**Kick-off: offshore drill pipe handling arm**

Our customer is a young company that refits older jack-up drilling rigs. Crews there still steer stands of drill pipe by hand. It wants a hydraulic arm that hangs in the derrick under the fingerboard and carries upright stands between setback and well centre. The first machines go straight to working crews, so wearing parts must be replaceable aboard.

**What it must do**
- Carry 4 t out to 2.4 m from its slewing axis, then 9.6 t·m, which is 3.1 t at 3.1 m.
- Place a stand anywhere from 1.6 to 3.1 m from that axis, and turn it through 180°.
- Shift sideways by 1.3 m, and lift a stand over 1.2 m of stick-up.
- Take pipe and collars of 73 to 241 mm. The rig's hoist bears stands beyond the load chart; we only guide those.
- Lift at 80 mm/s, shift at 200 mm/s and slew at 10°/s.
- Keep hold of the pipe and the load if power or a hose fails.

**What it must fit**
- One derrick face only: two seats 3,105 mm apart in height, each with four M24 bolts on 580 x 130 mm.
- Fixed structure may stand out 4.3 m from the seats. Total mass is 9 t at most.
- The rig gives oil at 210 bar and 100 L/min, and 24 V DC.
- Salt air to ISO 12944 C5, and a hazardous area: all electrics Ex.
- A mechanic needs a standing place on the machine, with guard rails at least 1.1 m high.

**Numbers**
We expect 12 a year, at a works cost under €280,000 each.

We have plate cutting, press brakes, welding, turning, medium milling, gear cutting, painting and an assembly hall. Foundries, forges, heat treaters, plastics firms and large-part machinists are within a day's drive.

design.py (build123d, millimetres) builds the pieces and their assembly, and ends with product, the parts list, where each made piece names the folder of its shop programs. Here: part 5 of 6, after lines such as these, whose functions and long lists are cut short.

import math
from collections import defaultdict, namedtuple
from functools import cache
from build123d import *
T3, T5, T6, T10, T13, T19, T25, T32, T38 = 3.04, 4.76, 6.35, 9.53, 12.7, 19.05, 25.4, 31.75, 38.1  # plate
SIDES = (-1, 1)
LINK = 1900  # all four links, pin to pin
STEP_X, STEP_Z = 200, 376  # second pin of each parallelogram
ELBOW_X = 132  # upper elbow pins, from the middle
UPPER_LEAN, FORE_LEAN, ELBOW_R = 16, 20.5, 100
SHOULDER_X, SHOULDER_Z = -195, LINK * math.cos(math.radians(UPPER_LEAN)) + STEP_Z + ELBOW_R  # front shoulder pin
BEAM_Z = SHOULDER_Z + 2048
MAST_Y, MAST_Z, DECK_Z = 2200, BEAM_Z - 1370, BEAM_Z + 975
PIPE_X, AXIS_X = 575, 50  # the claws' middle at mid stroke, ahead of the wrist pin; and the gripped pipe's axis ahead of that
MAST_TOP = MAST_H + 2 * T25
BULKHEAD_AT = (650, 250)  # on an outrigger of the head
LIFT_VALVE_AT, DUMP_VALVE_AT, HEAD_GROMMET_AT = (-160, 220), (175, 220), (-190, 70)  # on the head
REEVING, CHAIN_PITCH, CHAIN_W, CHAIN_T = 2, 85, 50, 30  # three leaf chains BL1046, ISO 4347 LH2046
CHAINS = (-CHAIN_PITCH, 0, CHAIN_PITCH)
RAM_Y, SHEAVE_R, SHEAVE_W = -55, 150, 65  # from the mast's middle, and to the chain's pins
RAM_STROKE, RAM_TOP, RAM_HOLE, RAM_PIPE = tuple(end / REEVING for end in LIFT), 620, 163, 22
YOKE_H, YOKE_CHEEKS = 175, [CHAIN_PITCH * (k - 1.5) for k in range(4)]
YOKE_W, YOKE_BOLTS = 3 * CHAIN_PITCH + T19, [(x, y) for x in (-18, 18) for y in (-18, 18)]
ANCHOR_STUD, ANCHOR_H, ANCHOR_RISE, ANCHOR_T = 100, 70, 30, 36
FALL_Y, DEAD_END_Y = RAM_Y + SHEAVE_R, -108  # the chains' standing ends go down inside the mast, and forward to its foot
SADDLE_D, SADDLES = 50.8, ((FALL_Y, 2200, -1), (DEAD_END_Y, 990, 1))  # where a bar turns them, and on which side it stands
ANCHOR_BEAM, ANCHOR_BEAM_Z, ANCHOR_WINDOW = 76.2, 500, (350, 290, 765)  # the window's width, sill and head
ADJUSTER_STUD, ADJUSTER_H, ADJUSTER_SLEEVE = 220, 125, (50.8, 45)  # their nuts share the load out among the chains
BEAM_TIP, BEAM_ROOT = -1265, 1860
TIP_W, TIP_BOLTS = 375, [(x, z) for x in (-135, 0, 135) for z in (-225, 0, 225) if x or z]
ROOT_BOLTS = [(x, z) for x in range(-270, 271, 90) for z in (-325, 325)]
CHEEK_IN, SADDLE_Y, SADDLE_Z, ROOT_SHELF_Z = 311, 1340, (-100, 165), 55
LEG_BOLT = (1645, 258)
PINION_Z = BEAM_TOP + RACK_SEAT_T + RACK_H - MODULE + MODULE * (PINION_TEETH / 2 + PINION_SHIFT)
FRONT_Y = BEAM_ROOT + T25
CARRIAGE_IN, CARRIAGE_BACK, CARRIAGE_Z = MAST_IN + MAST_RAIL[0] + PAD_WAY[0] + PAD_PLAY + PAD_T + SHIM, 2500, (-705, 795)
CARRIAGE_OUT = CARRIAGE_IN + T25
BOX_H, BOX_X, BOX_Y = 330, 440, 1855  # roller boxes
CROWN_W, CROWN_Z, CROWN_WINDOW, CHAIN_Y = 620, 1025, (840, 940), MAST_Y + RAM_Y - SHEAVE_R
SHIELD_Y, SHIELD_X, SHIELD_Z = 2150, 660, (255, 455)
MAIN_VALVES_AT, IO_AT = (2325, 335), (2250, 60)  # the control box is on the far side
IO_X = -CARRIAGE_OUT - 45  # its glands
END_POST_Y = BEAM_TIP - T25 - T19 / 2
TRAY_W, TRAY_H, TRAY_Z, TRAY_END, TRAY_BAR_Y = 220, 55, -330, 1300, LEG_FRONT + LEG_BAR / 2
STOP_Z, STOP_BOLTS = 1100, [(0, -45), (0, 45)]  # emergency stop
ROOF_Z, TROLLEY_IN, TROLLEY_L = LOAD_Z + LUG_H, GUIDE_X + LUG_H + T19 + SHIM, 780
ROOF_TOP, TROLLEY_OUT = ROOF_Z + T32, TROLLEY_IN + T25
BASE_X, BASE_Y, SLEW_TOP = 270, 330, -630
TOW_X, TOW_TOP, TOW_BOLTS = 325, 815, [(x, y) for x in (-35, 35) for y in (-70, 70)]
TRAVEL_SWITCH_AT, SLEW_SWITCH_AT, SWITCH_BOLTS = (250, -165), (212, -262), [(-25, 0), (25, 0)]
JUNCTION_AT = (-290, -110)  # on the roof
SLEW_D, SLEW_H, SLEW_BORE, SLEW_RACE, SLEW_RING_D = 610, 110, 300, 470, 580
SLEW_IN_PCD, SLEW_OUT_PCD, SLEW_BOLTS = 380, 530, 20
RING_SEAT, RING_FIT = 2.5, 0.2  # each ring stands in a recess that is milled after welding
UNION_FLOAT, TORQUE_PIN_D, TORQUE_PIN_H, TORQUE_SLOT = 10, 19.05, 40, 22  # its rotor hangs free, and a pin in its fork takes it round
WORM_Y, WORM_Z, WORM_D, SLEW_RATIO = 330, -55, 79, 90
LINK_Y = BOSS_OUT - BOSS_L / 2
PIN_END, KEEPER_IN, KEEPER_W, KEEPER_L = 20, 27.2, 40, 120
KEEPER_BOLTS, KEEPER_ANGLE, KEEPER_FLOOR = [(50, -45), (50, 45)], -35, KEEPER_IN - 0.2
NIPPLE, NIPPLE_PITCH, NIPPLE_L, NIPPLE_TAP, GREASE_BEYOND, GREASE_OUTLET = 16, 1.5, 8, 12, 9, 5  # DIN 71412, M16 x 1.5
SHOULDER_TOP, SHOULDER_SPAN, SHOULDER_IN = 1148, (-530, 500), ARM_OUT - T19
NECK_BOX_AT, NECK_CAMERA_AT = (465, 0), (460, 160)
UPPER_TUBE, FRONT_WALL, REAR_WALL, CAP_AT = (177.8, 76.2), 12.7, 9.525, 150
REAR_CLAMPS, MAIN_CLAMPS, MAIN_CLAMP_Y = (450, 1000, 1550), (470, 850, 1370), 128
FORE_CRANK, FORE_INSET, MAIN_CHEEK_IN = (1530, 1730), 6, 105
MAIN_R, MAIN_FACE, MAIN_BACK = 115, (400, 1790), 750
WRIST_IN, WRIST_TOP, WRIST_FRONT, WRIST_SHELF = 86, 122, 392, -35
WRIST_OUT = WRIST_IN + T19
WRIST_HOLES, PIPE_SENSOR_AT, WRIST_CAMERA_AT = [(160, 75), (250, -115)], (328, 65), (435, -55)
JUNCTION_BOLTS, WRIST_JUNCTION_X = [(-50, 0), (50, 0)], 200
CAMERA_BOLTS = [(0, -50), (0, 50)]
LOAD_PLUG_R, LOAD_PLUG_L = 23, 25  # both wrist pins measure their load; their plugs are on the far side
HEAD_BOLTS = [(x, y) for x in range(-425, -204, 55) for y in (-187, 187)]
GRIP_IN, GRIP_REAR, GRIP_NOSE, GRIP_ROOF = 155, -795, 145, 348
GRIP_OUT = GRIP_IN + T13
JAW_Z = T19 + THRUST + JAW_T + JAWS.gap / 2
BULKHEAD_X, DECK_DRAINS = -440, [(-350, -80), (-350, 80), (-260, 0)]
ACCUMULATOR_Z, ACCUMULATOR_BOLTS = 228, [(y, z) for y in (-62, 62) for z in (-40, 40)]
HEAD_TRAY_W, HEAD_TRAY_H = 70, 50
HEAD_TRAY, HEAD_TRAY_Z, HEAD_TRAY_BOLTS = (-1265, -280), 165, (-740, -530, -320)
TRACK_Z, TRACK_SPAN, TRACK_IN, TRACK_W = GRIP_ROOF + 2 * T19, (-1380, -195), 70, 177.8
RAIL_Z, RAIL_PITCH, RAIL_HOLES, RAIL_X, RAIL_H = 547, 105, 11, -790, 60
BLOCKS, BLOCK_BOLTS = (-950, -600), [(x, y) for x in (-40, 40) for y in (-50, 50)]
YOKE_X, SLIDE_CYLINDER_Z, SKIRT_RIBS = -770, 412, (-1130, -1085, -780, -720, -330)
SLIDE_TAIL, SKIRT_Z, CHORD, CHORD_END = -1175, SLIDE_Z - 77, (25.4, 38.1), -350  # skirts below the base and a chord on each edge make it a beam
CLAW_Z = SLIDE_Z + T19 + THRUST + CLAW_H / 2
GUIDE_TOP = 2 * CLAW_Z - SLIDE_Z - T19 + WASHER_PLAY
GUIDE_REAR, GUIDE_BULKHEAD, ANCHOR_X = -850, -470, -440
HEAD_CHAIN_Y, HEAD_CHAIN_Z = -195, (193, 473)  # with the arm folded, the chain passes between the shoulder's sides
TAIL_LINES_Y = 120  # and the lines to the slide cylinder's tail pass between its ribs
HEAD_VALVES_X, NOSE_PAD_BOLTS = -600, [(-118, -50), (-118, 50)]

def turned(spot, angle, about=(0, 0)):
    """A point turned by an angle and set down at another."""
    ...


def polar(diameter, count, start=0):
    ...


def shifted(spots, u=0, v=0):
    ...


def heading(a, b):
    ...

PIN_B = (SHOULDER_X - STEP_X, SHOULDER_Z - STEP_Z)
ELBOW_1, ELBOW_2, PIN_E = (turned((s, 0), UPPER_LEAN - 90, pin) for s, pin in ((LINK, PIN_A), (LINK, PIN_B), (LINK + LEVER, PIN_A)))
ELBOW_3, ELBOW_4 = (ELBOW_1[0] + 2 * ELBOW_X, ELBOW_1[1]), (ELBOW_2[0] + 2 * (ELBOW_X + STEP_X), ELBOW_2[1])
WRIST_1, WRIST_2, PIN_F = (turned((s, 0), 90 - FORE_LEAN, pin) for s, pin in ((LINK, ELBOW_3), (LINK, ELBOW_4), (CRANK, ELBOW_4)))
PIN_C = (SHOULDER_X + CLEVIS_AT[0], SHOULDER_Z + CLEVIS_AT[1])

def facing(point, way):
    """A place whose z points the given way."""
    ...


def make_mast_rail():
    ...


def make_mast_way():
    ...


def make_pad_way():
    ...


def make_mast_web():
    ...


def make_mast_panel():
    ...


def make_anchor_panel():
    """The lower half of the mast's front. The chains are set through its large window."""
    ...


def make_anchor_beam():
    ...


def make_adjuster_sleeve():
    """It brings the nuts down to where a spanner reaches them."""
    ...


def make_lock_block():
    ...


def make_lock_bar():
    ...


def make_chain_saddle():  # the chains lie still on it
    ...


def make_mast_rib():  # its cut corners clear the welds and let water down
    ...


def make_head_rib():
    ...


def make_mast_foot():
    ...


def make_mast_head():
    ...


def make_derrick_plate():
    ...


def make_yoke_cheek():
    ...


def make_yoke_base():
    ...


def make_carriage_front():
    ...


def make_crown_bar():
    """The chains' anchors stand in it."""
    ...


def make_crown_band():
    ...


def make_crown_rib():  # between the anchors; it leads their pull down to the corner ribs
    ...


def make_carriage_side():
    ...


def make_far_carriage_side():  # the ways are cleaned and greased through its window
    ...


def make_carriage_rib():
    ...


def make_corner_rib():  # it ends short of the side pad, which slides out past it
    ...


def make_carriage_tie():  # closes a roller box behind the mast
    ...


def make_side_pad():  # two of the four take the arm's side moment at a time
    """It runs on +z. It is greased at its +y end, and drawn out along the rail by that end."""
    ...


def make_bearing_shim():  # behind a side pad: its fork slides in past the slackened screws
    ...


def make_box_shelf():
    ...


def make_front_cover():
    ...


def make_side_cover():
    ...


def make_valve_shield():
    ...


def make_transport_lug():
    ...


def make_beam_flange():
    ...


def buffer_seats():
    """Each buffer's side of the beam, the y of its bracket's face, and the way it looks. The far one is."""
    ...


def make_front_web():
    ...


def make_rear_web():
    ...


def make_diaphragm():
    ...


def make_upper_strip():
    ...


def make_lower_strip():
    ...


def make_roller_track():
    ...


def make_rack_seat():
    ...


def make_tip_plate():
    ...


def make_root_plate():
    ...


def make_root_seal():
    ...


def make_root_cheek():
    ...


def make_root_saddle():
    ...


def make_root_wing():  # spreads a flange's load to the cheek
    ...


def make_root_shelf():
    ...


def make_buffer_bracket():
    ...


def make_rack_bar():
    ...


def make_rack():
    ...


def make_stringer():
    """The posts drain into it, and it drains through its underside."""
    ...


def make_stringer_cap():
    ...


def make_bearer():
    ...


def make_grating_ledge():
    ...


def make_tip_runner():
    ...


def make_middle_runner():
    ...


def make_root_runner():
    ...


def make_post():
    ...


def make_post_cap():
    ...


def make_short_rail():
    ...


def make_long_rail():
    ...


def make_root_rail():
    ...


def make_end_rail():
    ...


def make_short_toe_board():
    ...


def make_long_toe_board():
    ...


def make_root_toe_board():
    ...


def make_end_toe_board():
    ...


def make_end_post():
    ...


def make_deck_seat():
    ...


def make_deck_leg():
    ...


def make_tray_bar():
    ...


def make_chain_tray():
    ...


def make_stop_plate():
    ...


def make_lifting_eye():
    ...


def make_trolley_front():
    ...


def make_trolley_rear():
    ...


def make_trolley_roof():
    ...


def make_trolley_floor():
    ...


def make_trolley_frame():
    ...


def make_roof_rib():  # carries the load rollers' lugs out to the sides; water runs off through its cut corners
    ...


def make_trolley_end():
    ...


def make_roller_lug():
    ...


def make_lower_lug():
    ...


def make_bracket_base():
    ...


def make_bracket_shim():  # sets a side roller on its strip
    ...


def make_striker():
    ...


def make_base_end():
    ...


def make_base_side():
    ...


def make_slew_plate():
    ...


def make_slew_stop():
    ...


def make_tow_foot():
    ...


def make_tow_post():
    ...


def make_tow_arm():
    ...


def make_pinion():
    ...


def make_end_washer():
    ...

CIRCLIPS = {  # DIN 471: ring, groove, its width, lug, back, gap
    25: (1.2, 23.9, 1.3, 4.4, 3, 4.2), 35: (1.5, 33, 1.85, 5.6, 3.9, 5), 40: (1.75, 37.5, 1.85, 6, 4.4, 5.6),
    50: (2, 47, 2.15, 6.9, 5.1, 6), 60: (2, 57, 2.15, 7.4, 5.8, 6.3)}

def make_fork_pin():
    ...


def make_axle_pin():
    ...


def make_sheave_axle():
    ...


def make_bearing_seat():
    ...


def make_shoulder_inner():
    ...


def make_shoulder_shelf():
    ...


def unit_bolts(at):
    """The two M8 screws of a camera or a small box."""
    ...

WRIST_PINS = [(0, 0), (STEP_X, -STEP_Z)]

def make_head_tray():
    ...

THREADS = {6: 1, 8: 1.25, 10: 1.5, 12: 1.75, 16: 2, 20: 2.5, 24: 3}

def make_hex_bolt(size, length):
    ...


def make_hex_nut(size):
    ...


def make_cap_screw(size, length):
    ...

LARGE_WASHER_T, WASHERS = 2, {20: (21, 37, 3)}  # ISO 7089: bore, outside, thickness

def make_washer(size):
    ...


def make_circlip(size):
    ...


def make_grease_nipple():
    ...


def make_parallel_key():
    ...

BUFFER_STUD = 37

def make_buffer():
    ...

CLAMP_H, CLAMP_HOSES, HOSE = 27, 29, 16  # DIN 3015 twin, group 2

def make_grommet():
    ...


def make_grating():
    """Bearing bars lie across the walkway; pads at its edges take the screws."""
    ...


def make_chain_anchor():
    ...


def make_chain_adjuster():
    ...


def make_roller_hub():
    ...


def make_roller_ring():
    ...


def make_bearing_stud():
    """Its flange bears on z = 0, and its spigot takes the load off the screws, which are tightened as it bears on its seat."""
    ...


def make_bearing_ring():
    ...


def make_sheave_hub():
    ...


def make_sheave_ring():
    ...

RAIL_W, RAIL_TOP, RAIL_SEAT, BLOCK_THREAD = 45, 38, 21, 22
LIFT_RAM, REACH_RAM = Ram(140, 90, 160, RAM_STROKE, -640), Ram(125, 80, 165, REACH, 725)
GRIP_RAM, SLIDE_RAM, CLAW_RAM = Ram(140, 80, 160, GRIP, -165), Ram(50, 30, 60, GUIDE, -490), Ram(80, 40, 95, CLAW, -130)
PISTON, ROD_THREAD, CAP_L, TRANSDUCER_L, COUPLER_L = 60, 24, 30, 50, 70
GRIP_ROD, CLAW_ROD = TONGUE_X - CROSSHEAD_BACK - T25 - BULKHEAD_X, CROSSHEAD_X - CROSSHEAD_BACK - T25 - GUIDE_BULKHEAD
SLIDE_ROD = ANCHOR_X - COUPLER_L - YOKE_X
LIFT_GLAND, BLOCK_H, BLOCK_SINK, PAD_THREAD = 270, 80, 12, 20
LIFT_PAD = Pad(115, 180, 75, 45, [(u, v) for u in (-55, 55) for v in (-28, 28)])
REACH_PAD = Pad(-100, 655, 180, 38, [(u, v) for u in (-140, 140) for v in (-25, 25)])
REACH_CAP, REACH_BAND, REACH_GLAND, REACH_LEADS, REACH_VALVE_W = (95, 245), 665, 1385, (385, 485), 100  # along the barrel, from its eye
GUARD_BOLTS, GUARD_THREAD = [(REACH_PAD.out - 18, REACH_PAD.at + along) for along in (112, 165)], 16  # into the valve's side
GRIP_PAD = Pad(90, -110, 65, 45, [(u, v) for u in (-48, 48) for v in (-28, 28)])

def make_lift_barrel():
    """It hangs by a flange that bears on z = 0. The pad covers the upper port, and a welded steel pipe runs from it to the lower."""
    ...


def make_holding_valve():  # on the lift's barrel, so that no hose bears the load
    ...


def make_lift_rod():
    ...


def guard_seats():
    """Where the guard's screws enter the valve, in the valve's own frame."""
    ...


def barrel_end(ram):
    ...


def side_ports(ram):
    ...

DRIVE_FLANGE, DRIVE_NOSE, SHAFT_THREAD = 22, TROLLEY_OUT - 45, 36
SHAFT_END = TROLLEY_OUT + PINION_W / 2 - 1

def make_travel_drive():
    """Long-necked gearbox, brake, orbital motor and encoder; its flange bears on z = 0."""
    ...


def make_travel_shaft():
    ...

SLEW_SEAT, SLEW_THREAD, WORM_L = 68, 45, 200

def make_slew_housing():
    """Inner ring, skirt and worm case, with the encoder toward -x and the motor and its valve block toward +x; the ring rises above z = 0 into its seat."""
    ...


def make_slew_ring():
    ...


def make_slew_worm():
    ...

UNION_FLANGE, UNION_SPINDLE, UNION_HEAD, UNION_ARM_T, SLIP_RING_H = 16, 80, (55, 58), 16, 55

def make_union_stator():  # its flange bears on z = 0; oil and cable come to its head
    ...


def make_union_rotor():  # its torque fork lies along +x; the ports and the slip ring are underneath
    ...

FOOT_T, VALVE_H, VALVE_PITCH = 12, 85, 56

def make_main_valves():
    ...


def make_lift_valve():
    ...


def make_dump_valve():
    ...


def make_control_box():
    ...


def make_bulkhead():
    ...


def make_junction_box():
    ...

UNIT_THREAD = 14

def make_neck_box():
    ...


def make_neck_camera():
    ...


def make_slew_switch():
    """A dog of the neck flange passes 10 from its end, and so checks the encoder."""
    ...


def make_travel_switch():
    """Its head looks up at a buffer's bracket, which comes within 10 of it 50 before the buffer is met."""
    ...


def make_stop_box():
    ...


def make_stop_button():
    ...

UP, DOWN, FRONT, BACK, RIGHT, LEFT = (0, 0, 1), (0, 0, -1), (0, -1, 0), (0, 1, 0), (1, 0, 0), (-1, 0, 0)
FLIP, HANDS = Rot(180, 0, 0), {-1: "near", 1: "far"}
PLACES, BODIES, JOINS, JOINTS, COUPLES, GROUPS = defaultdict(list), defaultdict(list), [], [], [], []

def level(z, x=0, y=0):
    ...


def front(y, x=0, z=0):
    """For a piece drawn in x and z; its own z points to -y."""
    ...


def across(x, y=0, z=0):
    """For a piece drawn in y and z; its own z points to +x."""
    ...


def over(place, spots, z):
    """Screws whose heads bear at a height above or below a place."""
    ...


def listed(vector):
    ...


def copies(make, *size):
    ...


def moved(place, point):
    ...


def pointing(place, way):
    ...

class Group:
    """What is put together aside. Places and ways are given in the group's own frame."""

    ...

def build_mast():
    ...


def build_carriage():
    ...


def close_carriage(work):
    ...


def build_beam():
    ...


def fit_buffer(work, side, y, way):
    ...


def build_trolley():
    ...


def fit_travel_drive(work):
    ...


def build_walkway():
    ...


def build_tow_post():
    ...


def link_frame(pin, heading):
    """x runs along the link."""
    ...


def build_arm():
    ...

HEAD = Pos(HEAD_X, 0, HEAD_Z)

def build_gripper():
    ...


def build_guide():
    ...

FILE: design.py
def build_racker():
    work = Group("racker", "beam", Pos(0, 0, BEAM_Z))
    work.fit(build_mast())
    work.fit(build_carriage(), FRONT)
    close_carriage(work)
    work.fit(build_beam(), FRONT)
    for s in SIDES:
        work.bolts(24, 50, over(front(FRONT_Y), [(x, z) for x, z in ROOT_BOLTS if z * s > 0], T25), (0, 0, s), 50)
    near, rear, far = buffer_seats()
    fit_buffer(work, *far)
    work.fit(build_trolley(), FRONT, [(0, BEAM_TIP, 0)])
    for seat in (near, rear):
        fit_buffer(work, *seat)
    fit_travel_drive(work)
    work.body = "beam"
    work.fit(build_walkway())
    work.bolts(16, 45, over(front(END_POST_Y), TIP_BOLTS, T19 / 2))
    for s in SIDES:
        work.bolts(24, 65, over(across(0), [LEG_BOLT], s * (CHEEK_IN + 2 * T19)))
        work.put(make_hex_nut, facing((s * CHEEK_IN, *LEG_BOLT), (-s, 0, 0)), size=(24,), via=[(-s * 30, 0, 0)])
    work.body = "trolley"
    work.fit(build_tow_post(), RIGHT)
    work.bolts(12, 35, over(level(ROOF_TOP, TOW_X), TOW_BOLTS, T13))
    work.body = "shoulder"
    work.fit(build_arm(), DOWN)
    for spot in polar(SLEW_OUT_PCD, SLEW_BOLTS, 180 / SLEW_BOLTS):
        seat, out = level(SLEW_TOP - SLEW_H + RING_SEAT - T32, *spot) * FLIP, tuple(Vector(spot).normalized())
        work.put(make_washer, seat, size=(20,), way=out, via=[(0, 0, -10)])
        work.bolts(20, 65, [seat * Pos(0, 0, WASHERS[20][2])], out)
    top = level(SHOULDER_Z + SHOULDER_TOP + T25 - BEAM_Z, SHOULDER_X)
    for make, at in ((make_neck_box, NECK_BOX_AT), (make_neck_camera, NECK_CAMERA_AT)):
        work.put(make, top * Pos(at), way=RIGHT)
        work.put(make_hex_bolt, *over(top, unit_bolts(at), -T25), size=(8, 35), way=RIGHT, via=[(0, 0, -120), (100, 0, 0)])
    work.body, head = "wrist", Pos(0, 0, -BEAM_Z) * HEAD
    work.fit(build_gripper())
    work.bolts(16, 40, over(head, HEAD_BOLTS, T19))
    work.put(make_head_tray, head * level(HEAD_TRAY_Z, HEAD_TRAY[0], -GRIP_OUT - HEAD_TRAY_W / 2), way=FRONT)
    work.bolts(8, 16, over(head * front(-GRIP_OUT), [(x, HEAD_TRAY_Z + HEAD_TRAY_H / 2) for x in HEAD_TRAY_BOLTS], T3))
    work.fit(build_guide())
    work.bolts(16, 35, over(head, HEAD_BOLTS, TRACK_Z))
    return GROUPS + work.steps


# ================================================================ materials and bought parts

YELLOW = "#f0c000 paint"  # over zinc primer and epoxy, 300 um in all, ISO 12944 C5
PLATE = {"material": "structural steel S355", "finish": YELLOW}
MADE = {name: {"material": material, "finish": finish} for material, finish, names in (
    ("wear steel 450 HB", "steel", ("Upper strip", "Lower strip", "Roller track", "Mast way", "Pad way")),
    ("structural steel S355", "grey paint", ("Mast rail", "Heel bar")),
    ("structural steel S355", "steel", ("End washer", "Jaw link", "Claw link", "Rack seat")),
    ("alloy steel 42CrMo4", "steel", ("Rack", "Pinion")),
    ("alloy steel 42CrMo4", "ground steel", ("Jaw pivot", "Claw pivot", "Tail pin", "Tongue pin", "Link pin")),
    ("alloy steel 42CrMo4", YELLOW, ("Fork pin", "Axle pin", "Arm pin", "Lever pin", "Crank pin", "Sheave axle", "Clevis pin", "Jaw plate")),
    ("case-hardening steel 16MnCr5", "blackened steel", ("Jaw die", "Tongue die")),
    ("phosphor bronze", "bronze", ("Arm bush", "Cross bush", "Jaw washer", "Claw washer", "Tongue rest", "Side pad")),
    ("stainless steel 316", "stainless steel", ("Head tray", "Bearing shim", "Bracket shim", "Data plate", "Slide tag")),
    ("acetal (POM)", "white plastic", ("Nose pad", "Claw liner"))) for name in names}


def bought(name, finish, kilograms, material="steel", threads=()):
    return {"bought": name, "material": material, "finish": finish, "grams": round(1000 * kilograms, 1), **({"threads": list(threads)} if threads else {})}


def threads(size, spots, z0, z1, male=False, pitch=None):
    return [{"male": male, "d": size, "pitch": pitch or THREADS[size], "from": [*spot, z0], "to": [*spot, z1]} for spot in spots]


def pad_threads(pad):
    floor = pad.out - math.copysign(PAD_THREAD, pad.out)
    return [{"male": False, "d": 10, "pitch": THREADS[10], "from": [pad.out, v, pad.at + u], "to": [floor, v, pad.at + u]} for u, v in pad.bolts]


def cylinder(name, ram, mount, finish, barrel_kg, rod_kg, thread=(), pad=None):
    sold_as = f"hydraulic cylinder {ram.bore}/{ram.rod} x {ram.range[1] - ram.range[0]:.0f}, 250 bar, {mount}, stroke transducer, Ex"
    return {f"{name} barrel": bought(sold_as, finish, barrel_kg, threads=pad_threads(pad) if pad else ()), f"{name} rod": bought(sold_as, "chrome", rod_kg, threads=thread)}


def rod_thread(size, shoulder):
    return threads(size, [(0, 0)], shoulder, shoulder + ROD_THREAD, True)


ON_AXIS, LINING = [(0, 0)], "mild steel strip with sintered bronze and PTFE lining"
TRAVEL_DRIVE = "travel drive: orbital motor 32 cm3, spring-applied brake, planetary gearbox 20:1, absolute encoder, Ex"
SLEWING_DRIVE = "slewing worm gearbox 610, ratio 90, orbital motor 200 cm3, absolute encoder, Ex"
UNION = "rotary union, 6 ways G1/2, 250 bar, with slip ring 12 x 10 A, Ex"
ROLLER, BEARING, RAIL = "yoke roller 60 x 150 x 75, sealed", "mast roller 220, sealed, on a stud with spigot and flange", "linear guide size 45"
SHEAVE = "chain sheave 270 for leaf chain BL1046, on sealed roller bearings, bore 60"
NIPPLE_SEATS = [seat for s in SIDES for seat in threads(NIPPLE, ON_AXIS, s * (WRIST_OUT + PIN_END), s * (WRIST_OUT + PIN_END - NIPPLE_TAP), pitch=NIPPLE_PITCH)]
STOP_BUTTON, PIPE_SENSOR = "emergency stop station, Ex, 2 NC", "ultrasonic pipe sensor M30, side-looking, 24 V, Ex"
BOUGHT = {
    **cylinder("Lift", LIFT_RAM, "intermediate flange, valve pad", YELLOW, 66, 53, threads(12, YOKE_BOLTS, RAM_TOP, RAM_TOP - ROD_THREAD - 4), LIFT_PAD),
    **cylinder("Reach", REACH_RAM, "maintenance-free eyes for a 60 and a 70 pin, valve pad", YELLOW, 126, 47, pad=REACH_PAD),
    **cylinder("Grip", GRIP_RAM, "front flange, valve pad", "grey paint", 25, 15, rod_thread(24, GRIP_ROD), GRIP_PAD),
    **cylinder("Slide", SLIDE_RAM, "front flange, reliefs in the ports at 25 and 40 bar", YELLOW, 5.5, 3.6, rod_thread(20, SLIDE_ROD)),
    **cylinder("Claw", CLAW_RAM, "front flange, pilot-operated check valves in the ports", YELLOW, 7.5, 4.2, rod_thread(24, CLAW_ROD)),
    "Rod coupler": bought("self-aligning rod coupler M20", "zinc steel", 0.6, threads=threads(20, ON_AXIS, 0, ROD_THREAD + 4) + rod_thread(20, COUPLER_L)),
    "Holding valve": bought("flanged load-holding block: counterbalance valve, supply relief at 200 bar, pressure sensor 24 V, Ex", "dark grey paint", 9),
    "Grip valve": bought("flanged clamp block: pilot-operated check valves, accumulator check, relief, isolator and bleed, pressure sensor 24 V, Ex", "black paint", 7.5),
    "Reach valve": bought("double counterbalance valve block with port reliefs at 40 and 68 bar, 120 L/min, pressure sensor 24 V, Ex", "#4a4620 paint", 20,
                          threads=[{"male": False, "d": 8, "pitch": THREADS[8], "from": [x, y, z], "to": [x, y - GUARD_THREAD, z]} for x, y, z in guard_seats()]),
    "Accumulator": bought("piston accumulator 2 L, 250 bar, flanged", YELLOW, 14),
    "Travel drive": bought(TRAVEL_DRIVE, YELLOW, 62),
    "Travel shaft": bought(TRAVEL_DRIVE, "steel", 8, threads=threads(16, ON_AXIS, SHAFT_END, SHAFT_END - SHAFT_THREAD)),
    "Slew housing": bought(SLEWING_DRIVE, YELLOW, 125),
    "Slew ring": bought(SLEWING_DRIVE, YELLOW, 65, threads=threads(20, polar(SLEW_OUT_PCD, SLEW_BOLTS, 180 / SLEW_BOLTS), -SLEW_H, SLEW_THREAD - SLEW_H)),
    "Slew worm": bought(SLEWING_DRIVE, "steel", 7.5),
    "Union stator": bought(UNION, "zinc steel", 22),
    "Union rotor": bought(UNION, "zinc steel", 17),
    "Roller hub": bought(ROLLER, "ground steel", 2.4, "bearing steel"),
    "Roller ring": bought(ROLLER, "ground steel", 5.4, "bearing steel"),
    "Sheave hub": bought(SHEAVE, "ground steel", 2, "bearing steel"),
    "Sheave ring": bought(SHEAVE, "zinc steel", 14),
    "Chain anchor": bought("leaf chain anchor for BL1046, stud M24 x 100, breaks at 200 kN", YELLOW, 1.3, threads=threads(24, ON_AXIS, 0, -ANCHOR_STUD, True)),
    "Chain adjuster": bought("leaf chain anchor for BL1046, stud M24 x 220, breaks at 200 kN", YELLOW, 2.5, threads=threads(24, ON_AXIS, 0, -ADJUSTER_STUD, True)),
    "Bearing stud": bought(BEARING, "steel", 33),
    "Bearing ring": bought(BEARING, "ground steel", 12, "bearing steel"),
    "Guide rail": bought(f"{RAIL}, rail 1155 long", "ground steel", 12, "bearing steel"),
    "Guide block": bought(f"{RAIL}, flanged ball carriage", "ground steel", 2.8, "bearing steel", threads(12, BLOCK_BOLTS, RAIL_H, RAIL_H - BLOCK_THREAD)),
    "Jaw bush": bought("PTFE-lined plain bush ISO 3547, 50/55, 50 long", "tin-plated steel", 0.156, LINING),
    "Jaw link bush": bought("fibre-wound PTFE plain bush ISO 4379, 35/39, 50 long, 140 MPa moving", "black", 0.022, "glass-fibre epoxy"),
    "Claw bush": bought("PTFE-lined plain bush ISO 3547, 40/44, 40 long", "tin-plated steel", 0.079, LINING),
    "Claw link bush": bought("PTFE-lined plain bush ISO 3547, 25/28, 25 long", "tin-plated steel", 0.023, LINING),
    "Large washer": bought("large washer ISO 7093 M8", "stainless steel", 0.006, "stainless steel"),
    "Parallel key": bought("parallel key DIN 6885 A 14 x 9 x 50", "steel", 0.046),
    "Grease nipple": bought("cone lubricating nipple DIN 71412, M16x1.5", "zinc steel", 0.02, threads=threads(NIPPLE, ON_AXIS, 0, -NIPPLE_L, True, NIPPLE_PITCH)),
    "Buffer": bought("cellular polyurethane crane buffer 80 x 80, 700 J, stud M12 x 37", "black rubber", 0.4, "rubber", threads(12, ON_AXIS, 0, -BUFFER_STUD, True)),
    "Grommet": bought("push-in cable grommet 36/28, EPDM", "black rubber", 0.016, "rubber"),
    "Hose clamp": bought("twin hose clamp DIN 3015, group 2", "black plastic", 0.06, "PP"),
    "Grating": bought("steel grating 1260 x 622, bars 25 x 3 at 22, 20 mm ball-proof, hot-dip galvanised", "zinc steel", 28),
    "Main valves": bought("proportional valve bank, 4 sections, 24 V 1.2 A coils, CAN driver, Ex", YELLOW, 24),
    "Guide valves": bought("proportional valve bank, 2 sections, 24 V 1.2 A coils, CAN driver, Ex", "dark grey paint", 15),
    "Lift valve": bought("proportional valve, 24 V 1.2 A coils, CAN driver, Ex", "dark grey paint", 10),
    "Dump valve": bought("two-channel safety shut-off and dump valve, spring-closed, monitored, 100 L/min, 24 V 1.2 A coils, Ex", "dark grey paint", 15),
    "Control box": bought("remote I/O box with safety relay, 24 V 20 A, CAN, Ex", YELLOW, 7, "aluminium"),
    "Bulkhead": bought("bulkhead plate with oil couplings and 24 V plug, Ex", "zinc steel", 6),
    "Junction box": bought("sensor junction box, 24 V, CAN, Ex", "grey paint", 0.8, "aluminium"),
    "Neck box": bought("sensor junction box with status lamp, 24 V, Ex", "dark green paint", 0.6, "aluminium", threads(8, unit_bolts((0, 0)), 0, UNIT_THREAD)),
    "Neck camera": bought("camera, 24 V 6 W, Ex, on a foot", "stainless steel", 2.2, "stainless steel", threads(8, unit_bolts((0, 0)), 0, UNIT_THREAD)),
    "Wrist camera": bought("wide-angle camera, 24 V 4 W, Ex, flanged", "black paint", 1, "aluminium", threads(8, CAMERA_BOLTS, 0, UNIT_THREAD)),
    "Slew switch": bought("inductive reference switch, range 30, 24 V, Ex", "light grey paint", 0.7, "aluminium"),
    "Travel switch": bought("inductive limit switch, range 20, 24 V, Ex", "light grey paint", 0.25, "aluminium"),
    "Load pin": bought("two-axis load pin 70 with grease ways, 150 kN, two channels, 24 V, Ex", YELLOW, 7, "stainless steel", NIPPLE_SEATS),
    "Pipe sensor": bought(PIPE_SENSOR, "stainless steel", 0.25, threads=threads(30, ON_AXIS, 0, -110, True, 1.5)),
    "Pipe sensor nut": bought("lock nut M30x1.5", "stainless steel", 0.035, threads=threads(30, ON_AXIS, 0, 7.5, pitch=1.5)),
    "Stop box": bought(STOP_BUTTON, "yellow plastic", 0.25, "PC"),
    "Stop button": bought(STOP_BUTTON, "red plastic", 0.03, "PA6"),
}
for size, (thick, *_) in CIRCLIPS.items():
    BOUGHT[f"Circlip {size}"] = {**bought(f"shaft circlip DIN 471 {size} x {thick}, stainless", "stainless steel", size**2 / 270000, "stainless spring steel"), "flexible": True}


def entry(name):
    for kind, standard in (("Hex bolt ", "ISO4017 "), ("Cap screw ", "ISO4762 "), ("Hex nut ", "ISO4032 M"), ("Washer ", "ISO7089 M")):
        if name.startswith(kind):
            return {"bought": name.replace(kind, standard)}
    return BOUGHT.get(name) or {"folder": name.lower().replace(" ", "_"), **MADE.get(name, PLATE)}


# ================================================================ hoses and cables

MAST, BEAM, SHOULDER = Pos(0, MAST_Y, MAST_Z), Pos(0, 0, BEAM_Z), Pos(SHOULDER_X, 0, SHOULDER_Z)
FRAMES = {"mast": MAST, "ram": MAST, "beam": BEAM, "trolley": BEAM, "shoulder": SHOULDER, "rear link": link_frame(PIN_B, UPPER_LEAN - 90),
          "reach barrel": link_frame(PIN_C, heading(PIN_C, PIN_F)), "elbow": Pos(ELBOW_1[0] + ELBOW_X, 0, ELBOW_1[1]),
          "main link": link_frame(ELBOW_4, 90 - FORE_LEAN), "wrist": HEAD, "guide": HEAD, **{f"sheave ring {k + 1}": MAST for k in range(len(CHAINS))}}
CABLE, LEAD, LIFT_HOSE, RED, GREY, BRIGHT = 12, 8, 20, "#a8321e rubber", "grey plastic", "stainless steel"
CHAIN_LOW, CHAIN_HIGH, CHAIN_TURN = DECK_Z - BEAM_Z + TRAY_Z + T3 + 11, TOW_TOP + T13 + 11, -690
LOOP_Z, FACE_X = 755, TROLLEY_OUT + 11


def on(body, *points):
    """Points of a line on a body, each as x, y, z in its frame and the way that the line runs there."""
    return [[body, listed(moved(FRAMES[body], point)), listed(Vector(pointing(FRAMES[body], way)).normalized())] for *point, way in points]


def line(diameter, *legs, finish="black rubber"):
    return {"d": diameter, "finish": finish, "through": [point for leg in legs for point in leg]}


def lift_chains():
    """From the mast's foot past the saddles, over the sheaves and down to the crown."""
    start, axle = ANCHOR_BEAM_Z + ANCHOR_BEAM / 2 + ANCHOR_RISE + ADJUSTER_H, MAST_TOP + RAM_TOP + T38 + YOKE_H
    (_, high, _), (_, low, _) = SADDLES
    slope = (FALL_Y - DEAD_END_Y) / (high - low)
    standing = [(DEAD_END_Y, start, UP), (DEAD_END_Y, low - 40, UP), (DEAD_END_Y + 40 * slope, low + 40, (0, slope, 1)),
                (FALL_Y - 40 * slope, high - 40, (0, slope, 1)), (FALL_Y, high + 40, UP), (FALL_Y, MAST_TOP, UP)]
    return [line(CHAIN_T, on("mast", *((x, *point) for point in standing)),
                 on("ram", (x, FALL_Y, axle, UP)), on(f"sheave ring {k}", (x, RAM_Y, axle + SHEAVE_R, FRONT)), on("ram", (x, RAM_Y - SHEAVE_R, axle, DOWN)),
                 on("beam", (x, CHAIN_Y, CROWN_Z + T32 + ANCHOR_RISE + ANCHOR_H, DOWN)), finish="blackened steel")
            for k, middle in enumerate(CHAINS, 1) for x in (middle + s * (CHAIN_W - CHAIN_T) / 2 for s in SIDES)]


def mast_lines():
    """On the head, from the bulkhead through the dump valve to the lift valve and its cylinder; and in a hanging loop to the carriage and back."""
    (near, *rows), outer, inner = [BULKHEAD_AT[1] + v for v in (-62, 0, 62)], BULKHEAD_AT[0] + 24, BULKHEAD_AT[0] - 24
    (lift_x, lift_y), (dump_x, dump_y), port = LIFT_VALVE_AT, DUMP_VALVE_AT, VALVE_H + 12
    held_x, held_z, (hole_x, hole_y) = -LIFT_PAD.out - 50, LIFT_PAD.at + LIFT_PAD.half_l + 30, HEAD_GROMMET_AT

    def head(*points):
        return on("mast", *((x, y, MAST_TOP + z, way) for x, y, z, way in points))

    def loop(y, x):
        """Its bottom rises half as fast as the carriage, as the ram does."""
        return on("ram", (x + 220, y, LOOP_Z + 110, DOWN), (x + 110, y, LOOP_Z, LEFT), (x, y, LOOP_Z + 110, UP))

    def to_the_valves(y, z, x=435, port=2452):
        return loop(y, x) + on("beam", (x, MAST_Y + y, z + port - MAST_Y - y, UP), (x, port, z, FRONT))

    def to_the_box(y, z, x=462):
        """Across the carriage's back."""
        back = CARRIAGE_BACK + 12
        return loop(y, x) + on("beam", (x, MAST_Y + y, z - 110, UP), (CARRIAGE_IN, back, z, LEFT), (-CARRIAGE_IN - 15, back, z, LEFT), (IO_X - 10, back - 65, z, FRONT),
                               (IO_X - 10, IO_AT[0] + 120, z, FRONT))

    def relay_to(x, lane):
        return head((x, lift_y + 20, 40, LEFT), (x - 45, lift_y + 60, 32, BACK), (x, 313 + lane, 8, RIGHT), (400, 313 + lane, 8, RIGHT),
                    (590, 412 + lane, 20, RIGHT), (682, 412 + lane, -70, DOWN)) + to_the_box(412 + lane, IO_AT[1] + 25 + 1.5 * lane)

    lines = [line(14, head((outer, near, -60, DOWN)), to_the_box(395, IO_AT[1]), finish="white rubber"),
             line(CABLE, relay_to(dump_x - 71, 0)), line(CABLE, relay_to(lift_x - 43, 16)),
             line(LEAD, head((lift_x - 43, lift_y - 20, 50, LEFT), (-300, 100, 110, FRONT), (-290, 0, LIFT_PAD.at, FRONT), (-LIFT_PAD.out - BLOCK_H - 50, RAM_Y, LIFT_PAD.at, RIGHT))),
             line(LEAD, head((lift_x - 43, lift_y - 35, 30, LEFT), (-240, 120, 60, FRONT), (hole_x, hole_y, 10, DOWN), (hole_x, hole_y, -170, DOWN), (-90, 50, -340, DOWN),
                             (-90, 50, -680, DOWN), (-45, 0, -790, (1, -1, 0)), (0, RAM_Y, barrel_end(LIFT_RAM), UP)))]
    for s, row in zip(SIDES, rows):
        y, left, right = dump_y + 25 * s, dump_x - VALVE_PITCH / 2, dump_x + VALVE_PITCH / 2
        lines += [
            line(LIFT_HOSE, head((inner, row, 70, UP), (inner - 80, row, 150, LEFT), (330, y, 42, LEFT), (dump_x + 71, y, 42, LEFT))),
            line(LIFT_HOSE, head((right, y, port, UP), (right + 110, y, 230, RIGHT), (outer - 130, row, 230, RIGHT), (outer, row, 70, DOWN))),
            line(25, head((outer, row, -60, DOWN)), to_the_valves(355 + 15 * s, MAIN_VALVES_AT[1] + 25 * s), finish=RED),
            line(LIFT_HOSE, head((left, y, port, UP), (left - 75, y, 172, LEFT), (lift_x + 90, y, 42, LEFT), (lift_x + 43, y, 42, LEFT))),
            line(LIFT_HOSE, head((lift_x, y, port, UP), (lift_x, y, held_z - 20, UP), (held_x, (lift_y + RAM_Y) / 2, held_z + 110 + 22 * s, FRONT), (held_x, RAM_Y - 22 * s, held_z, DOWN)))]
    return lines


def drag_chain(x):
    r = (CHAIN_HIGH - CHAIN_LOW) / 2
    return (on("beam", (x, -300, CHAIN_LOW, FRONT), (x, CHAIN_TURN, CHAIN_LOW, FRONT), (x, CHAIN_TURN - r, CHAIN_LOW + r, UP), (x, CHAIN_TURN, CHAIN_HIGH, BACK))
            + on("trolley", (x, -150, CHAIN_HIGH, BACK)))


def to_trolley(lane):
    """From the carriage along the tray and through the drag chain. Lane 0 is the cable; then come pairs for travel, slew, grip, reach and guide."""
    x, pair, s = HOSE * (lane - 5), (lane - 1) // 2, 1 - 2 * (lane % 2)
    port_x, port_y, port_z = CARRIAGE_OUT + VALVE_H + 12, MAIN_VALVES_AT[0] + VALVE_PITCH * (pair - 1.5), MAIN_VALVES_AT[1] + 25 * s
    if lane == 0:
        return on("beam", (IO_X, IO_AT[0] - 45, IO_AT[1] + 100, UP), (IO_X, 1950, 410, FRONT), (-300, 1700, 420, (1, -1, 0)), (x, TRAY_END + 10, CHAIN_LOW, FRONT)) + drag_chain(x)
    if pair == 4:
        out, start = 470, [(440, MAIN_VALVES_AT[0] - 127, port_z, FRONT), (470, SHIELD_Y + 25 - 8 * s, 440, UP)]
    else:
        out = port_x + 45 + HOSE * pair
        start = [(port_x, port_y, port_z, RIGHT), (out, port_y - 15, port_z + 70, UP)]
    over_the_shield = (out, SHIELD_Y - 15, SHIELD_Z[1] + 30 + 8 * s, FRONT)
    round_the_box = (490 + 8 * pair, BOX_Y + 15, 475 + 8 * s, FRONT), (250 + x / 2, 1680 - x / 2, 400 + 8 * s, (-1, -1, 0))
    return on("beam", *start, over_the_shield, *round_the_box, (x, TRAY_END + 10, CHAIN_LOW, FRONT)) + drag_chain(x)


def down_the_face(lane):
    x, y = HOSE * (lane - 5), HOSE * (10 - lane)
    return to_trolley(lane) + on("trolley", (x, y - 55, CHAIN_HIGH, BACK), (x + 55, y, CHAIN_HIGH, RIGHT), (375, y, CHAIN_HIGH, RIGHT),
                                 (435, y, CHAIN_HIGH - 60, DOWN), (FACE_X, y, 400, DOWN), (FACE_X, y, -482, DOWN))


def to_the_union(lane):
    y, z = HOSE * (10 - lane), -546 + 18 * (-1) ** lane
    return down_the_face(lane) + on("trolley", (350, y, -546, LEFT), (240, y, -546, LEFT), (90, y - 40, z, LEFT), (UNION_HEAD[0], y - 40, z, LEFT))


def down_the_shoulder(lane):
    """From the union's rotor over the hose bar."""
    x, y = 46 * (-1) ** lane - SHOULDER_X, HOSE * (10 - lane) - 40
    return on("shoulder", (x, y, SHOULDER_TOP + T25 + UNION_FLOAT, DOWN), (x, y, 1100, DOWN), (x - 70, y, 1030, LEFT), (-340, y, 1030, LEFT), (-420, y, 950, DOWN), (-420, y, 250, DOWN))


def along_the_arm(side, lane, lift=0):
    """Down a rear tube, under the elbow and up the main link, in one of the clamps' two holes or strapped over them."""
    y0, y1 = (side * (y + lane * CLAMP_HOSES / 2) for y in (LINK_Y, MAIN_CLAMP_Y))
    z0, z1, low = -(UPPER_TUBE[0] + CLAMP_H) / 2 - lift, FORE_INSET - MAIN_R - CLAMP_H / 2 - lift, -STEP_Z - 106 - lift / 2
    return (on("shoulder", (-395 - lift, y0, -380, DOWN))
            + on("rear link", (REAR_CLAMPS[0] - 20, y0, z0, RIGHT), (REAR_CLAMPS[-1] + 20, y0, z0, RIGHT), (LINK - 20, y0, z0 - 8, RIGHT))
            + on("elbow", (-ELBOW_X - STEP_X + 10, y0, low, RIGHT), (ELBOW_X + STEP_X - 10, y1, low, RIGHT))
            + on("main link", (30, y1, z1 + 4, RIGHT), (MAIN_CLAMPS[0] - 20, y1, z1, RIGHT), (MAIN_CLAMPS[-1] + 20, y1, z1, RIGHT), (1640, y1, z1 - 8, RIGHT)))


def head_chain(y=HEAD_CHAIN_Y, lift=0):
    low, high = HEAD_CHAIN_Z[0] + lift, HEAD_CHAIN_Z[1] - lift
    r = (high - low) / 2
    return on("wrist", (-800, y, low, LEFT), (-1160, y, low, LEFT), (-1160 - r, y, low + r, UP), (-1160, y, high, RIGHT)) + on("guide", (YOKE_X + 20, y, high, RIGHT))


def work_lines():
    lines = [line(18, drag_chain(s * 97), finish="dark grey plastic") for s in SIDES] + [line(44, head_chain(), finish=GREY)]  # the drag chains
    lines += [line(HOSE, to_the_union(lane)) for lane in range(5, 11)]
    top, grip_x = GUIDE_TOP + T19, BULKHEAD_X + GRIP_PAD.at
    for k, s in enumerate(SIDES):
        x, y = HOSE * (k - 4), HEAD_CHAIN_Y - 8 * s
        lines += [
            line(HOSE, to_trolley(1 + k), on("trolley", (x, 20 * s - 55, CHAIN_HIGH, BACK), (x - 55, 20 * s, CHAIN_HIGH, LEFT), (-560, 20 * s, 760, (-1, 0, -0.5)),
                                             (-715, 20 * s, PINION_Z + 62, DOWN))),
            line(HOSE, down_the_face(3 + k), on("trolley", (420, 240 - 10 * s, SLEW_TOP + WORM_Z, BACK), (345, WORM_Y - 20 * s, SLEW_TOP + WORM_Z, LEFT))),
            line(HOSE, down_the_shoulder(5 + k), along_the_arm(1, s),
                 on("wrist", (-330, 158 + 8 * s, -440, UP), (-490 + 10 * s, 185, -60, (-0.5, 0, 1)), (grip_x + 17 * s, 190, 150, UP), (grip_x + 17 * s, 190, 280, UP),
                    (grip_x + 17 * s, 130, 345, FRONT), (grip_x + 17 * s, 60, 345, FRONT), (grip_x + 17 * s, 0, JAW_Z + GRIP_PAD.out + BLOCK_H + 12, DOWN))),
            line(HOSE, down_the_shoulder(7 + k), on("shoulder", (-320, -25 * s, -20, (1, 0, -0.9))),
                 on("reach barrel", (120, -25 * s, -150, RIGHT), (REACH_PAD.at - 210, -25 * s, -150, RIGHT))),
            line(HOSE, down_the_shoulder(9 + k), along_the_arm(-1, s),
                 on("wrist", (-335, -158 - 8 * s, -440, UP), (-300, -165 - 8 * s, -190, (0.2, -0.1, 1)), (-240, -225 - 8 * s, 0, (0.3, 0, 1)), (-210, y - 20, 125, UP),
                    (HEAD_TRAY[1], y, HEAD_CHAIN_Z[0], LEFT)), head_chain(y),
                 on("guide", (-440, y, HEAD_CHAIN_Z[1], RIGHT), (-375, y + 10, 540, UP), (-375, y + 10, top + 50, UP), (-380, -120 - 8 * s, top + 125, BACK),
                    (-465, -20 * s, top + 60, LEFT), (HEAD_VALVES_X + 71, -20 * s, top + 45, LEFT)))]
        for section, ram, flange, z in ((1, CLAW_RAM, GUIDE_BULKHEAD, CLAW_Z), (-1, SLIDE_RAM, YOKE_X, SLIDE_CYLINDER_Z)):
            x, port, out = HEAD_VALVES_X + section * VALVE_PITCH / 2, flange + side_ports(ram)[k], ram.outside / 2 + 12
            if port < SLIDE_TAIL:
                down = (YOKE_X - 130, 180 - 8 * s, z + 50, LEFT), (port + 75, TAIL_LINES_Y, z, LEFT)
            else:
                down = (port, 180 - 8 * s, z + 65, DOWN), (port, 110, z, FRONT)
            lines.append(line(13, on("guide", (x, 25 * s, top + 97, UP), (x, 85 + 22 * s, top + 157, BACK), (x, 180 - 8 * s, top + 70, DOWN), *down, (port, out, z, FRONT))))
    steel_pipe = on("wrist", (GRIP_REAR + 45, 0, ACCUMULATOR_Z, RIGHT), (grip_x - GRIP_PAD.half_l - 20, 0, ACCUMULATOR_Z, RIGHT))
    return lines + [line(12, steel_pipe, finish=BRIGHT)]


def safety_wires():  # a second hold for each camera
    (x, y), top = NECK_CAMERA_AT, SHOULDER_TOP + T25
    u, w = WRIST_CAMERA_AT[0] - PIPE_X, WRIST_CAMERA_AT[1] - WRIST_TOP - T25
    return [line(3, on("shoulder", (x + 60, y + 38, top + 52, BACK), (x + 40, y + 75, top + 30, (-1, 0.3, -1)), (x + 15, y + 80, top, DOWN)), finish=BRIGHT),
            line(3, on("wrist", (u, 160, w + 27, UP), (u, 140, w + 100, (0, -1, 1)), (u, WRIST_IN + (T19 + T13) / 2, w + 110, FRONT)), finish=BRIGHT)]

def signal_lines():
    (jx, jy), z, (sx, sz), end = JUNCTION_AT, ROOF_TOP + 15, TRAVEL_SWITCH_AT, TROLLEY_L / 2 + T10
    neck, top, stop_z = NECK_BOX_AT[0], SHOULDER_TOP + T25, DECK_Z - BEAM_Z + STOP_Z
    box_x, box_z = WRIST_JUNCTION_X - PIPE_X + 36, WRIST_SHELF - WRIST_TOP - T25 - 40

    def up_the_face(y):
        return (FACE_X, y - 90, -485, (0, 1, 0.3)), (FACE_X, y, -380, UP), (FACE_X, y, 250, UP), (FACE_X, y - 90, 455, UP), (370, y - 90, z, LEFT), (jx + 36, y - 90, z + 22, LEFT)

    def behind_the_shelf(y):
        return (-478, y, -150, DOWN), (-478, y, box_z + 35, DOWN), (-440, y, box_z, RIGHT), (box_x - 72, y, box_z, RIGHT)

    def from_the_grip(y):
        return (-750, y, 45, DOWN), (-680, y, 8, RIGHT), (-540, y, -20, (1, 0, -0.6)), *behind_the_shelf(y)

    def from_a_load_pin(pin, y):
        """Along the far side, and in through the spare sensor hole."""
        (u, w), (hole_u, hole_w) = shifted([turned((-LOAD_PLUG_R, 0), KEEPER_ANGLE, pin), PIPE_SENSOR_AT], -PIPE_X, -WRIST_TOP - T25)
        plug, shift = WRIST_OUT + PIN_END + LOAD_PLUG_L, y - 41
        return ((u, plug, w, BACK), (u + 40, plug + 32, w + 10, (1, 0, 0.3)), (hole_u - 15, WRIST_OUT + 35, hole_w - 30 - shift, (0.3, -0.5, 1)),
                (hole_u, WRIST_IN + 10, hole_w - shift, FRONT), (-290, y + 9, hole_w, LEFT), (-430, y + 2, -95, LEFT), *behind_the_shelf(y))

    return [
        line(CABLE, on("beam", (IO_X, IO_AT[0] + 45, IO_AT[1] + 100, UP), (IO_X, CARRIAGE_BACK - 45, 290, BACK), (-CARRIAGE_IN, CARRIAGE_BACK + 12, 290, RIGHT),
                       (CARRIAGE_OUT, CARRIAGE_BACK + 12, 290, RIGHT), (455, MAIN_VALVES_AT[0] + 127, 290, FRONT))),
        line(LEAD, on("beam", (IO_X, IO_AT[0] - 90, IO_AT[1] + 100, UP), (IO_X, 1900, 385, FRONT), (-375, 1500, 750, (0, -0.3, 1)), (-374, 1390, 1066, FRONT),
                      (-374, 860, 1066, FRONT), (-374, 800, 1130, UP), (-374, 800, stop_z - 90, UP), (-330, 815, stop_z - 20, RIGHT), (-278, 784, stop_z, FRONT))),
        line(CABLE, to_trolley(0), on("trolley", (-140, -95, CHAIN_HIGH, LEFT), (jx, jy, 680, DOWN), (jx, jy, ROOF_TOP + 60, DOWN))),
        line(LEAD, on("trolley", (jx - 20, jy + 55, z + 20, BACK), (-400, 60, 550, LEFT), (-800, 60, 500, LEFT), (-885, 0, 430, DOWN), (-TROLLEY_OUT - 430, 0, PINION_Z, RIGHT))),
        line(LEAD, on("trolley", (sx, -end - 35, sz + 12, DOWN), (272, -end - 25, -250, (0.5, 0.2, -1)), (330, -end - 8, -360, DOWN), (330, -end - 8, -450, DOWN),
                      (380, -end - 8, -500, RIGHT), (FACE_X, -370, -500, BACK), *up_the_face(-16))),
        line(LEAD, on("trolley", (-sx, end + 35, sz + 12, DOWN), (-310, end + 20, -230, LEFT), (-380, end + 12, -230, LEFT), (-FACE_X, 365, -230, FRONT), (-FACE_X, -60, -230, FRONT),
                      (-FACE_X, -126, -150, UP), (-FACE_X, -126, 510, UP), (-380, -126, 545, RIGHT), (jx - 36, -126, z + 25, RIGHT))),
        line(LEAD, on("trolley", (SLEW_SWITCH_AT[0] + 32, SLEW_SWITCH_AT[1] - 35, -665, RIGHT), (340, -290, -600, (0.5, 0.5, 1)), (FACE_X, -200, -510, BACK), *up_the_face(-26))),
        line(LEAD, on("trolley", (-305, WORM_Y, SLEW_TOP + WORM_Z, LEFT), (-FACE_X, 250, -560, UP), (-FACE_X, 100, -350, (0, -0.5, 1)), (-FACE_X, -138, 150, UP),
                      (-FACE_X, -138, 510, UP), (-380, -138, 545, RIGHT), (jx - 36, -138, z + 25, RIGHT))),
        line(CABLE, on("trolley", (jx + 20, jy + 55, z, BACK), (-150, 128, z, RIGHT), (370, 128, z, RIGHT), (FACE_X, 128, 455, DOWN), (FACE_X, 128, -482, DOWN),
                       (280, 66, -524, LEFT), (240, 66, -524, LEFT), (70, 128, -546, LEFT), (0, UNION_HEAD[1], -546, FRONT))),
        line(CABLE, on("shoulder", (-SHOULDER_X, 35, 1135, BACK), (225, 110, 1075, (0.5, 0, -1)), (330, 30, 990, RIGHT), (neck - 7, 0, 1110, UP), (neck - 7, 0, top, UP))),
        line(LEAD, on("shoulder", (neck, 42, top + 52, BACK), (neck, NECK_CAMERA_AT[1] - 38, top + 52, BACK))),
        line(LEAD, on("shoulder", (neck + 5, 8, top, DOWN), (neck + 5, 8, 1120, DOWN), (190, 205, 820, DOWN), (190, 205, 260, DOWN), (225, 60, 90, DOWN)),
             on("reach barrel", (130, 60, 110, RIGHT), (REACH_LEADS[0] - 40, 0, 140, RIGHT), (REACH_LEADS[0], 0, 100, DOWN))),
        line(LEAD, on("reach barrel", (REACH_LEADS[1], 0, 100, UP), (REACH_LEADS[1] + 40, 0, 140, RIGHT), (685, 95, 50, (1, 0.3, -1)), (745, 95, -105, DOWN), (750, 50, -150, FRONT))),
        line(CABLE, on("shoulder", (neck + 4, -6, top, DOWN), (neck + 4, -6, 1110, DOWN), (330, 60, 960, LEFT), (-340, 60, 1030, LEFT), (-420, 60, 950, DOWN), (-420, 60, 250, DOWN)),
             along_the_arm(1, 0, 27), on("wrist", (-215, 30, -480, UP), (box_x, 15, box_z, LEFT))),
        line(LEAD, on("wrist", (box_x, 40, box_z - 15, RIGHT), (-190, 50, -300, (1, 0, -0.6)), (-130, 110, -340, BACK), (-140, 240, -250, UP), (-140, 192, -202, FRONT))),
        line(LEAD, on("wrist", (box_x, -20, box_z, RIGHT), (-200, -40, box_z, RIGHT), (-160, -110, -180, FRONT), (-210, -165, -100, (-1, 0, 1)), (-247, -135, -82, BACK))),
        line(10, on("wrist", (box_x, -40, box_z - 15, RIGHT), (-195, -55, box_z - 15, RIGHT), (-140, -125, -205, FRONT), (-155, -220, -100, UP), (-195, -210, 125, UP),
                    (HEAD_TRAY[1], HEAD_CHAIN_Y, HEAD_CHAIN_Z[0] + 13, LEFT)), head_chain(lift=13),
             on("guide", (-450, HEAD_CHAIN_Y, HEAD_CHAIN_Z[1] - 13, RIGHT), (-355, -195, 540, UP), (-355, -195, 830, UP), (-360, -120, 905, BACK),
                (-490, -70, 880, LEFT), (HEAD_VALVES_X + VALVE_PITCH / 2, -85, 850, (-0.5, 0, -1)))),
        line(LEAD, on("wrist", (BULKHEAD_X + barrel_end(GRIP_RAM), 0, JAW_Z, LEFT), *from_the_grip(20))),
        line(LEAD, on("wrist", (BULKHEAD_X + GRIP_PAD.at - GRIP_PAD.half_l - 40, -26, JAW_Z + GRIP_PAD.out + 60, LEFT), (-725, -40, 175, DOWN), *from_the_grip(-33))),
        *(line(LEAD, on("wrist", *from_a_load_pin(pin, y))) for pin, y in zip(WRIST_PINS, (36, 46))),
        line(LEAD, on("guide", (-572, 115, 831, BACK), (-650, 165, 800, (-1, 0, -1)), (-740, 125, CLAW_Z + 20, FRONT), (-745, 40, CLAW_Z, FRONT), (GUIDE_BULKHEAD + barrel_end(CLAW_RAM), 0, CLAW_Z, RIGHT))),
        line(LEAD, on("guide", (-628, 115, 831, BACK), (-690, 175, 770, DOWN), (-950, 170, 490, LEFT), (-1200, TAIL_LINES_Y, 450, LEFT), (-1395, 50, 420, FRONT),
                      (YOKE_X + barrel_end(SLIDE_RAM), 0, SLIDE_CYLINDER_Z, RIGHT)))]


if __name__ == "__main__":
    order = build_racker()
    assembly = Compound(children=[
        *copies(make_mast_foot),  # Mast foot
        *copies(make_mast_web),  # Mast web
        *copies(make_mast_rail),  # Mast rail
        *copies(make_mast_way),  # Mast way
        *copies(make_pad_way),  # Pad way
        *copies(make_mast_rib),  # Mast rib
        *copies(make_anchor_beam),  # Anchor beam
        *copies(make_lock_block),  # Lock block
        *copies(make_chain_saddle),  # Chain saddle
        *copies(make_anchor_panel),  # Anchor panel
        *copies(make_mast_panel),  # Mast panel
        *copies(make_head_rib),  # Head rib
        *copies(make_mast_head),  # Mast head
        *copies(make_derrick_plate),  # Derrick plate
        *copies(make_grommet),  # Grommet
        *copies(make_hex_nut, 24),  # Hex nut 24
        *copies(make_chain_adjuster),  # Chain adjuster
        *copies(make_adjuster_sleeve),  # Adjuster sleeve
        *copies(make_lock_bar),  # Lock bar
        *copies(make_hex_bolt, 12, 30),  # Hex bolt M12x30
        *copies(make_bulkhead),  # Bulkhead
        *copies(make_dump_valve),  # Dump valve
        *copies(make_lift_valve),  # Lift valve
        *copies(make_lift_barrel),  # Lift barrel
        *copies(make_lift_rod),  # Lift rod
        *copies(make_hex_bolt, 16, 50),  # Hex bolt M16x50
        *copies(make_holding_valve),  # Holding valve
        *copies(make_cap_screw, 10, 80),  # Cap screw M10x80
        *copies(make_yoke_base),  # Yoke base
        *copies(make_yoke_cheek),  # Yoke cheek
        *copies(make_cap_screw, 12, 60),  # Cap screw M12x60
        *copies(make_sheave_ring),  # Sheave ring
        *copies(make_sheave_hub),  # Sheave hub
        *copies(make_sheave_axle),  # Sheave axle
        *copies(make_circlip, 60),  # Circlip 60
        *copies(make_hex_bolt, 8, 25),  # Hex bolt M8x25
        *copies(make_carriage_front),  # Carriage front
        *copies(make_carriage_rib),  # Carriage rib
        *copies(make_crown_rib),  # Crown rib
        *copies(make_crown_bar),  # Crown bar
        *copies(make_crown_band),  # Crown band
        *copies(make_far_carriage_side),  # Far carriage side
        *copies(make_bearing_seat),  # Bearing seat
        *copies(make_corner_rib),  # Corner rib
        *copies(make_carriage_side),  # Carriage side
        *copies(make_box_shelf),  # Box shelf
        *copies(make_transport_lug),  # Transport lug
        *copies(make_valve_shield),  # Valve shield
        *copies(make_chain_anchor),  # Chain anchor
        *copies(make_main_valves),  # Main valves
        *copies(make_control_box),  # Control box
        *copies(make_hex_bolt, 8, 35),  # Hex bolt M8x35
        *copies(make_bearing_ring),  # Bearing ring
        *copies(make_bearing_stud),  # Bearing stud
        *copies(make_hex_bolt, 20, 45),  # Hex bolt M20x45
        *copies(make_side_pad),  # Side pad
        *copies(make_bearing_shim),  # Bearing shim
        *copies(make_grease_nipple),  # Grease nipple
        *copies(make_cap_screw, 16, 45),  # Cap screw M16x45
        *copies(make_side_cover),  # Side cover
        *copies(make_hex_bolt, 12, 20),  # Hex bolt M12x20
        *copies(make_front_cover),  # Front cover
        *copies(make_carriage_tie),  # Carriage tie
        *copies(make_beam_flange),  # Beam flange
        *copies(make_diaphragm),  # Diaphragm
        *copies(make_rear_web),  # Rear web
        *copies(make_front_web),  # Front web
        *copies(make_tip_plate),  # Tip plate
        *copies(make_root_plate),  # Root plate
        *copies(make_root_seal),  # Root seal
        *copies(make_upper_strip),  # Upper strip
        *copies(make_lower_strip),  # Lower strip
        *copies(make_roller_track),  # Roller track
        *copies(make_root_saddle),  # Root saddle
        *copies(make_root_shelf),  # Root shelf
        *copies(make_root_wing),  # Root wing
        *copies(make_root_cheek),  # Root cheek
        *copies(make_rack_seat),  # Rack seat
        *copies(make_rack_bar),  # Rack bar
        *copies(make_rack),  # Rack
        *copies(make_hex_bolt, 12, 70),  # Hex bolt M12x70
        *copies(make_hex_bolt, 24, 50),  # Hex bolt M24x50
        *copies(make_buffer_bracket),  # Buffer bracket
        *copies(make_hex_bolt, 16, 30),  # Hex bolt M16x30
        *copies(make_buffer),  # Buffer
        *copies(make_hex_nut, 12),  # Hex nut 12
        *copies(make_trolley_floor),  # Trolley floor
        *copies(make_lower_lug),  # Lower lug
        *copies(make_trolley_frame),  # Trolley frame
        *copies(make_trolley_rear),  # Trolley rear
        *copies(make_trolley_front),  # Trolley front
        *copies(make_trolley_roof),  # Trolley roof
        *copies(make_roller_lug),  # Roller lug
        *copies(make_roof_rib),  # Roof rib
        *copies(make_striker),  # Striker
        *copies(make_base_side),  # Base side
        *copies(make_base_end),  # Base end
        *copies(make_slew_plate),  # Slew plate
        *copies(make_slew_stop),  # Slew stop
        *copies(make_roller_ring),  # Roller ring
        *copies(make_roller_hub),  # Roller hub
        *copies(make_fork_pin),  # Fork pin
        *copies(make_bracket_base),  # Bracket base
        *copies(make_bracket_shim),  # Bracket shim
        *copies(make_hex_bolt, 16, 45),  # Hex bolt M16x45
        *copies(make_axle_pin),  # Axle pin
        *copies(make_trolley_end),  # Trolley end
        *copies(make_hex_bolt, 12, 25),  # Hex bolt M12x25
        *copies(make_travel_switch),  # Travel switch
        *copies(make_hex_bolt, 8, 20),  # Hex bolt M8x20
        *copies(make_junction_box),  # Junction box
        *copies(make_slew_housing),  # Slew housing
        *copies(make_slew_ring),  # Slew ring
        *copies(make_slew_worm),  # Slew worm
        *copies(make_cap_screw, 20, 100),  # Cap screw M20x100
        *copies(make_union_stator),  # Union stator
        *copies(make_union_rotor),  # Union rotor
        *copies(make_hex_bolt, 12, 35),  # Hex bolt M12x35
        *copies(make_slew_switch),  # Slew switch
        *copies(make_travel_drive),  # Travel drive
        *copies(make_travel_shaft),  # Travel shaft
        *copies(make_parallel_key),  # Parallel key
        *copies(make_pinion),  # Pinion
        *copies(make_end_washer),  # End washer
        *copies(make_hex_bolt, 16, 35),  # Hex bolt M16x35
        *copies(make_stringer),  # Stringer
        *copies(make_bearer),  # Bearer
        *copies(make_tip_runner),  # Tip runner
        *copies(make_middle_runner),  # Middle runner
        *copies(make_root_runner),  # Root runner
        *copies(make_stringer_cap),  # Stringer cap
        *copies(make_deck_seat),  # Deck seat
        *copies(make_end_post),  # End post
        *copies(make_deck_leg),  # Deck leg
        *copies(make_tray_bar),  # Tray bar
        *copies(make_chain_tray),  # Chain tray
        *copies(make_grating_ledge),  # Grating ledge
        *copies(make_lifting_eye),  # Lifting eye
        *copies(make_post),  # Post
        *copies(make_post_cap),  # Post cap
        *copies(make_short_rail),  # Short rail
        *copies(make_short_toe_board),  # Short toe board
        *copies(make_long_rail),  # Long rail
        *copies(make_long_toe_board),  # Long toe board
        *copies(make_root_rail),  # Root rail
        *copies(make_root_toe_board),  # Root toe board
        *copies(make_end_rail),  # End rail
        *copies(make_end_toe_board),  # End toe board
        *copies(make_stop_plate),  # Stop plate
        *copies(make_grating),  # Grating
        *copies(make_cap_screw, 8, 25),  # Cap screw M8x25
        *copies(make_stop_box),  # Stop box
        *copies(make_stop_button),  # Stop button
        *copies(make_cap_screw, 6, 20),  # Cap screw M6x20
        *copies(make_hex_bolt, 24, 65),  # Hex bolt M24x65
        *copies(make_tow_foot),  # Tow foot
        *copies(make_tow_post),  # Tow post
        *copies(make_tow_arm),  # Tow arm
        *copies(make_shoulder_shelf),  # Shoulder shelf
        *copies(make_shoulder_inner),  # Shoulder inner
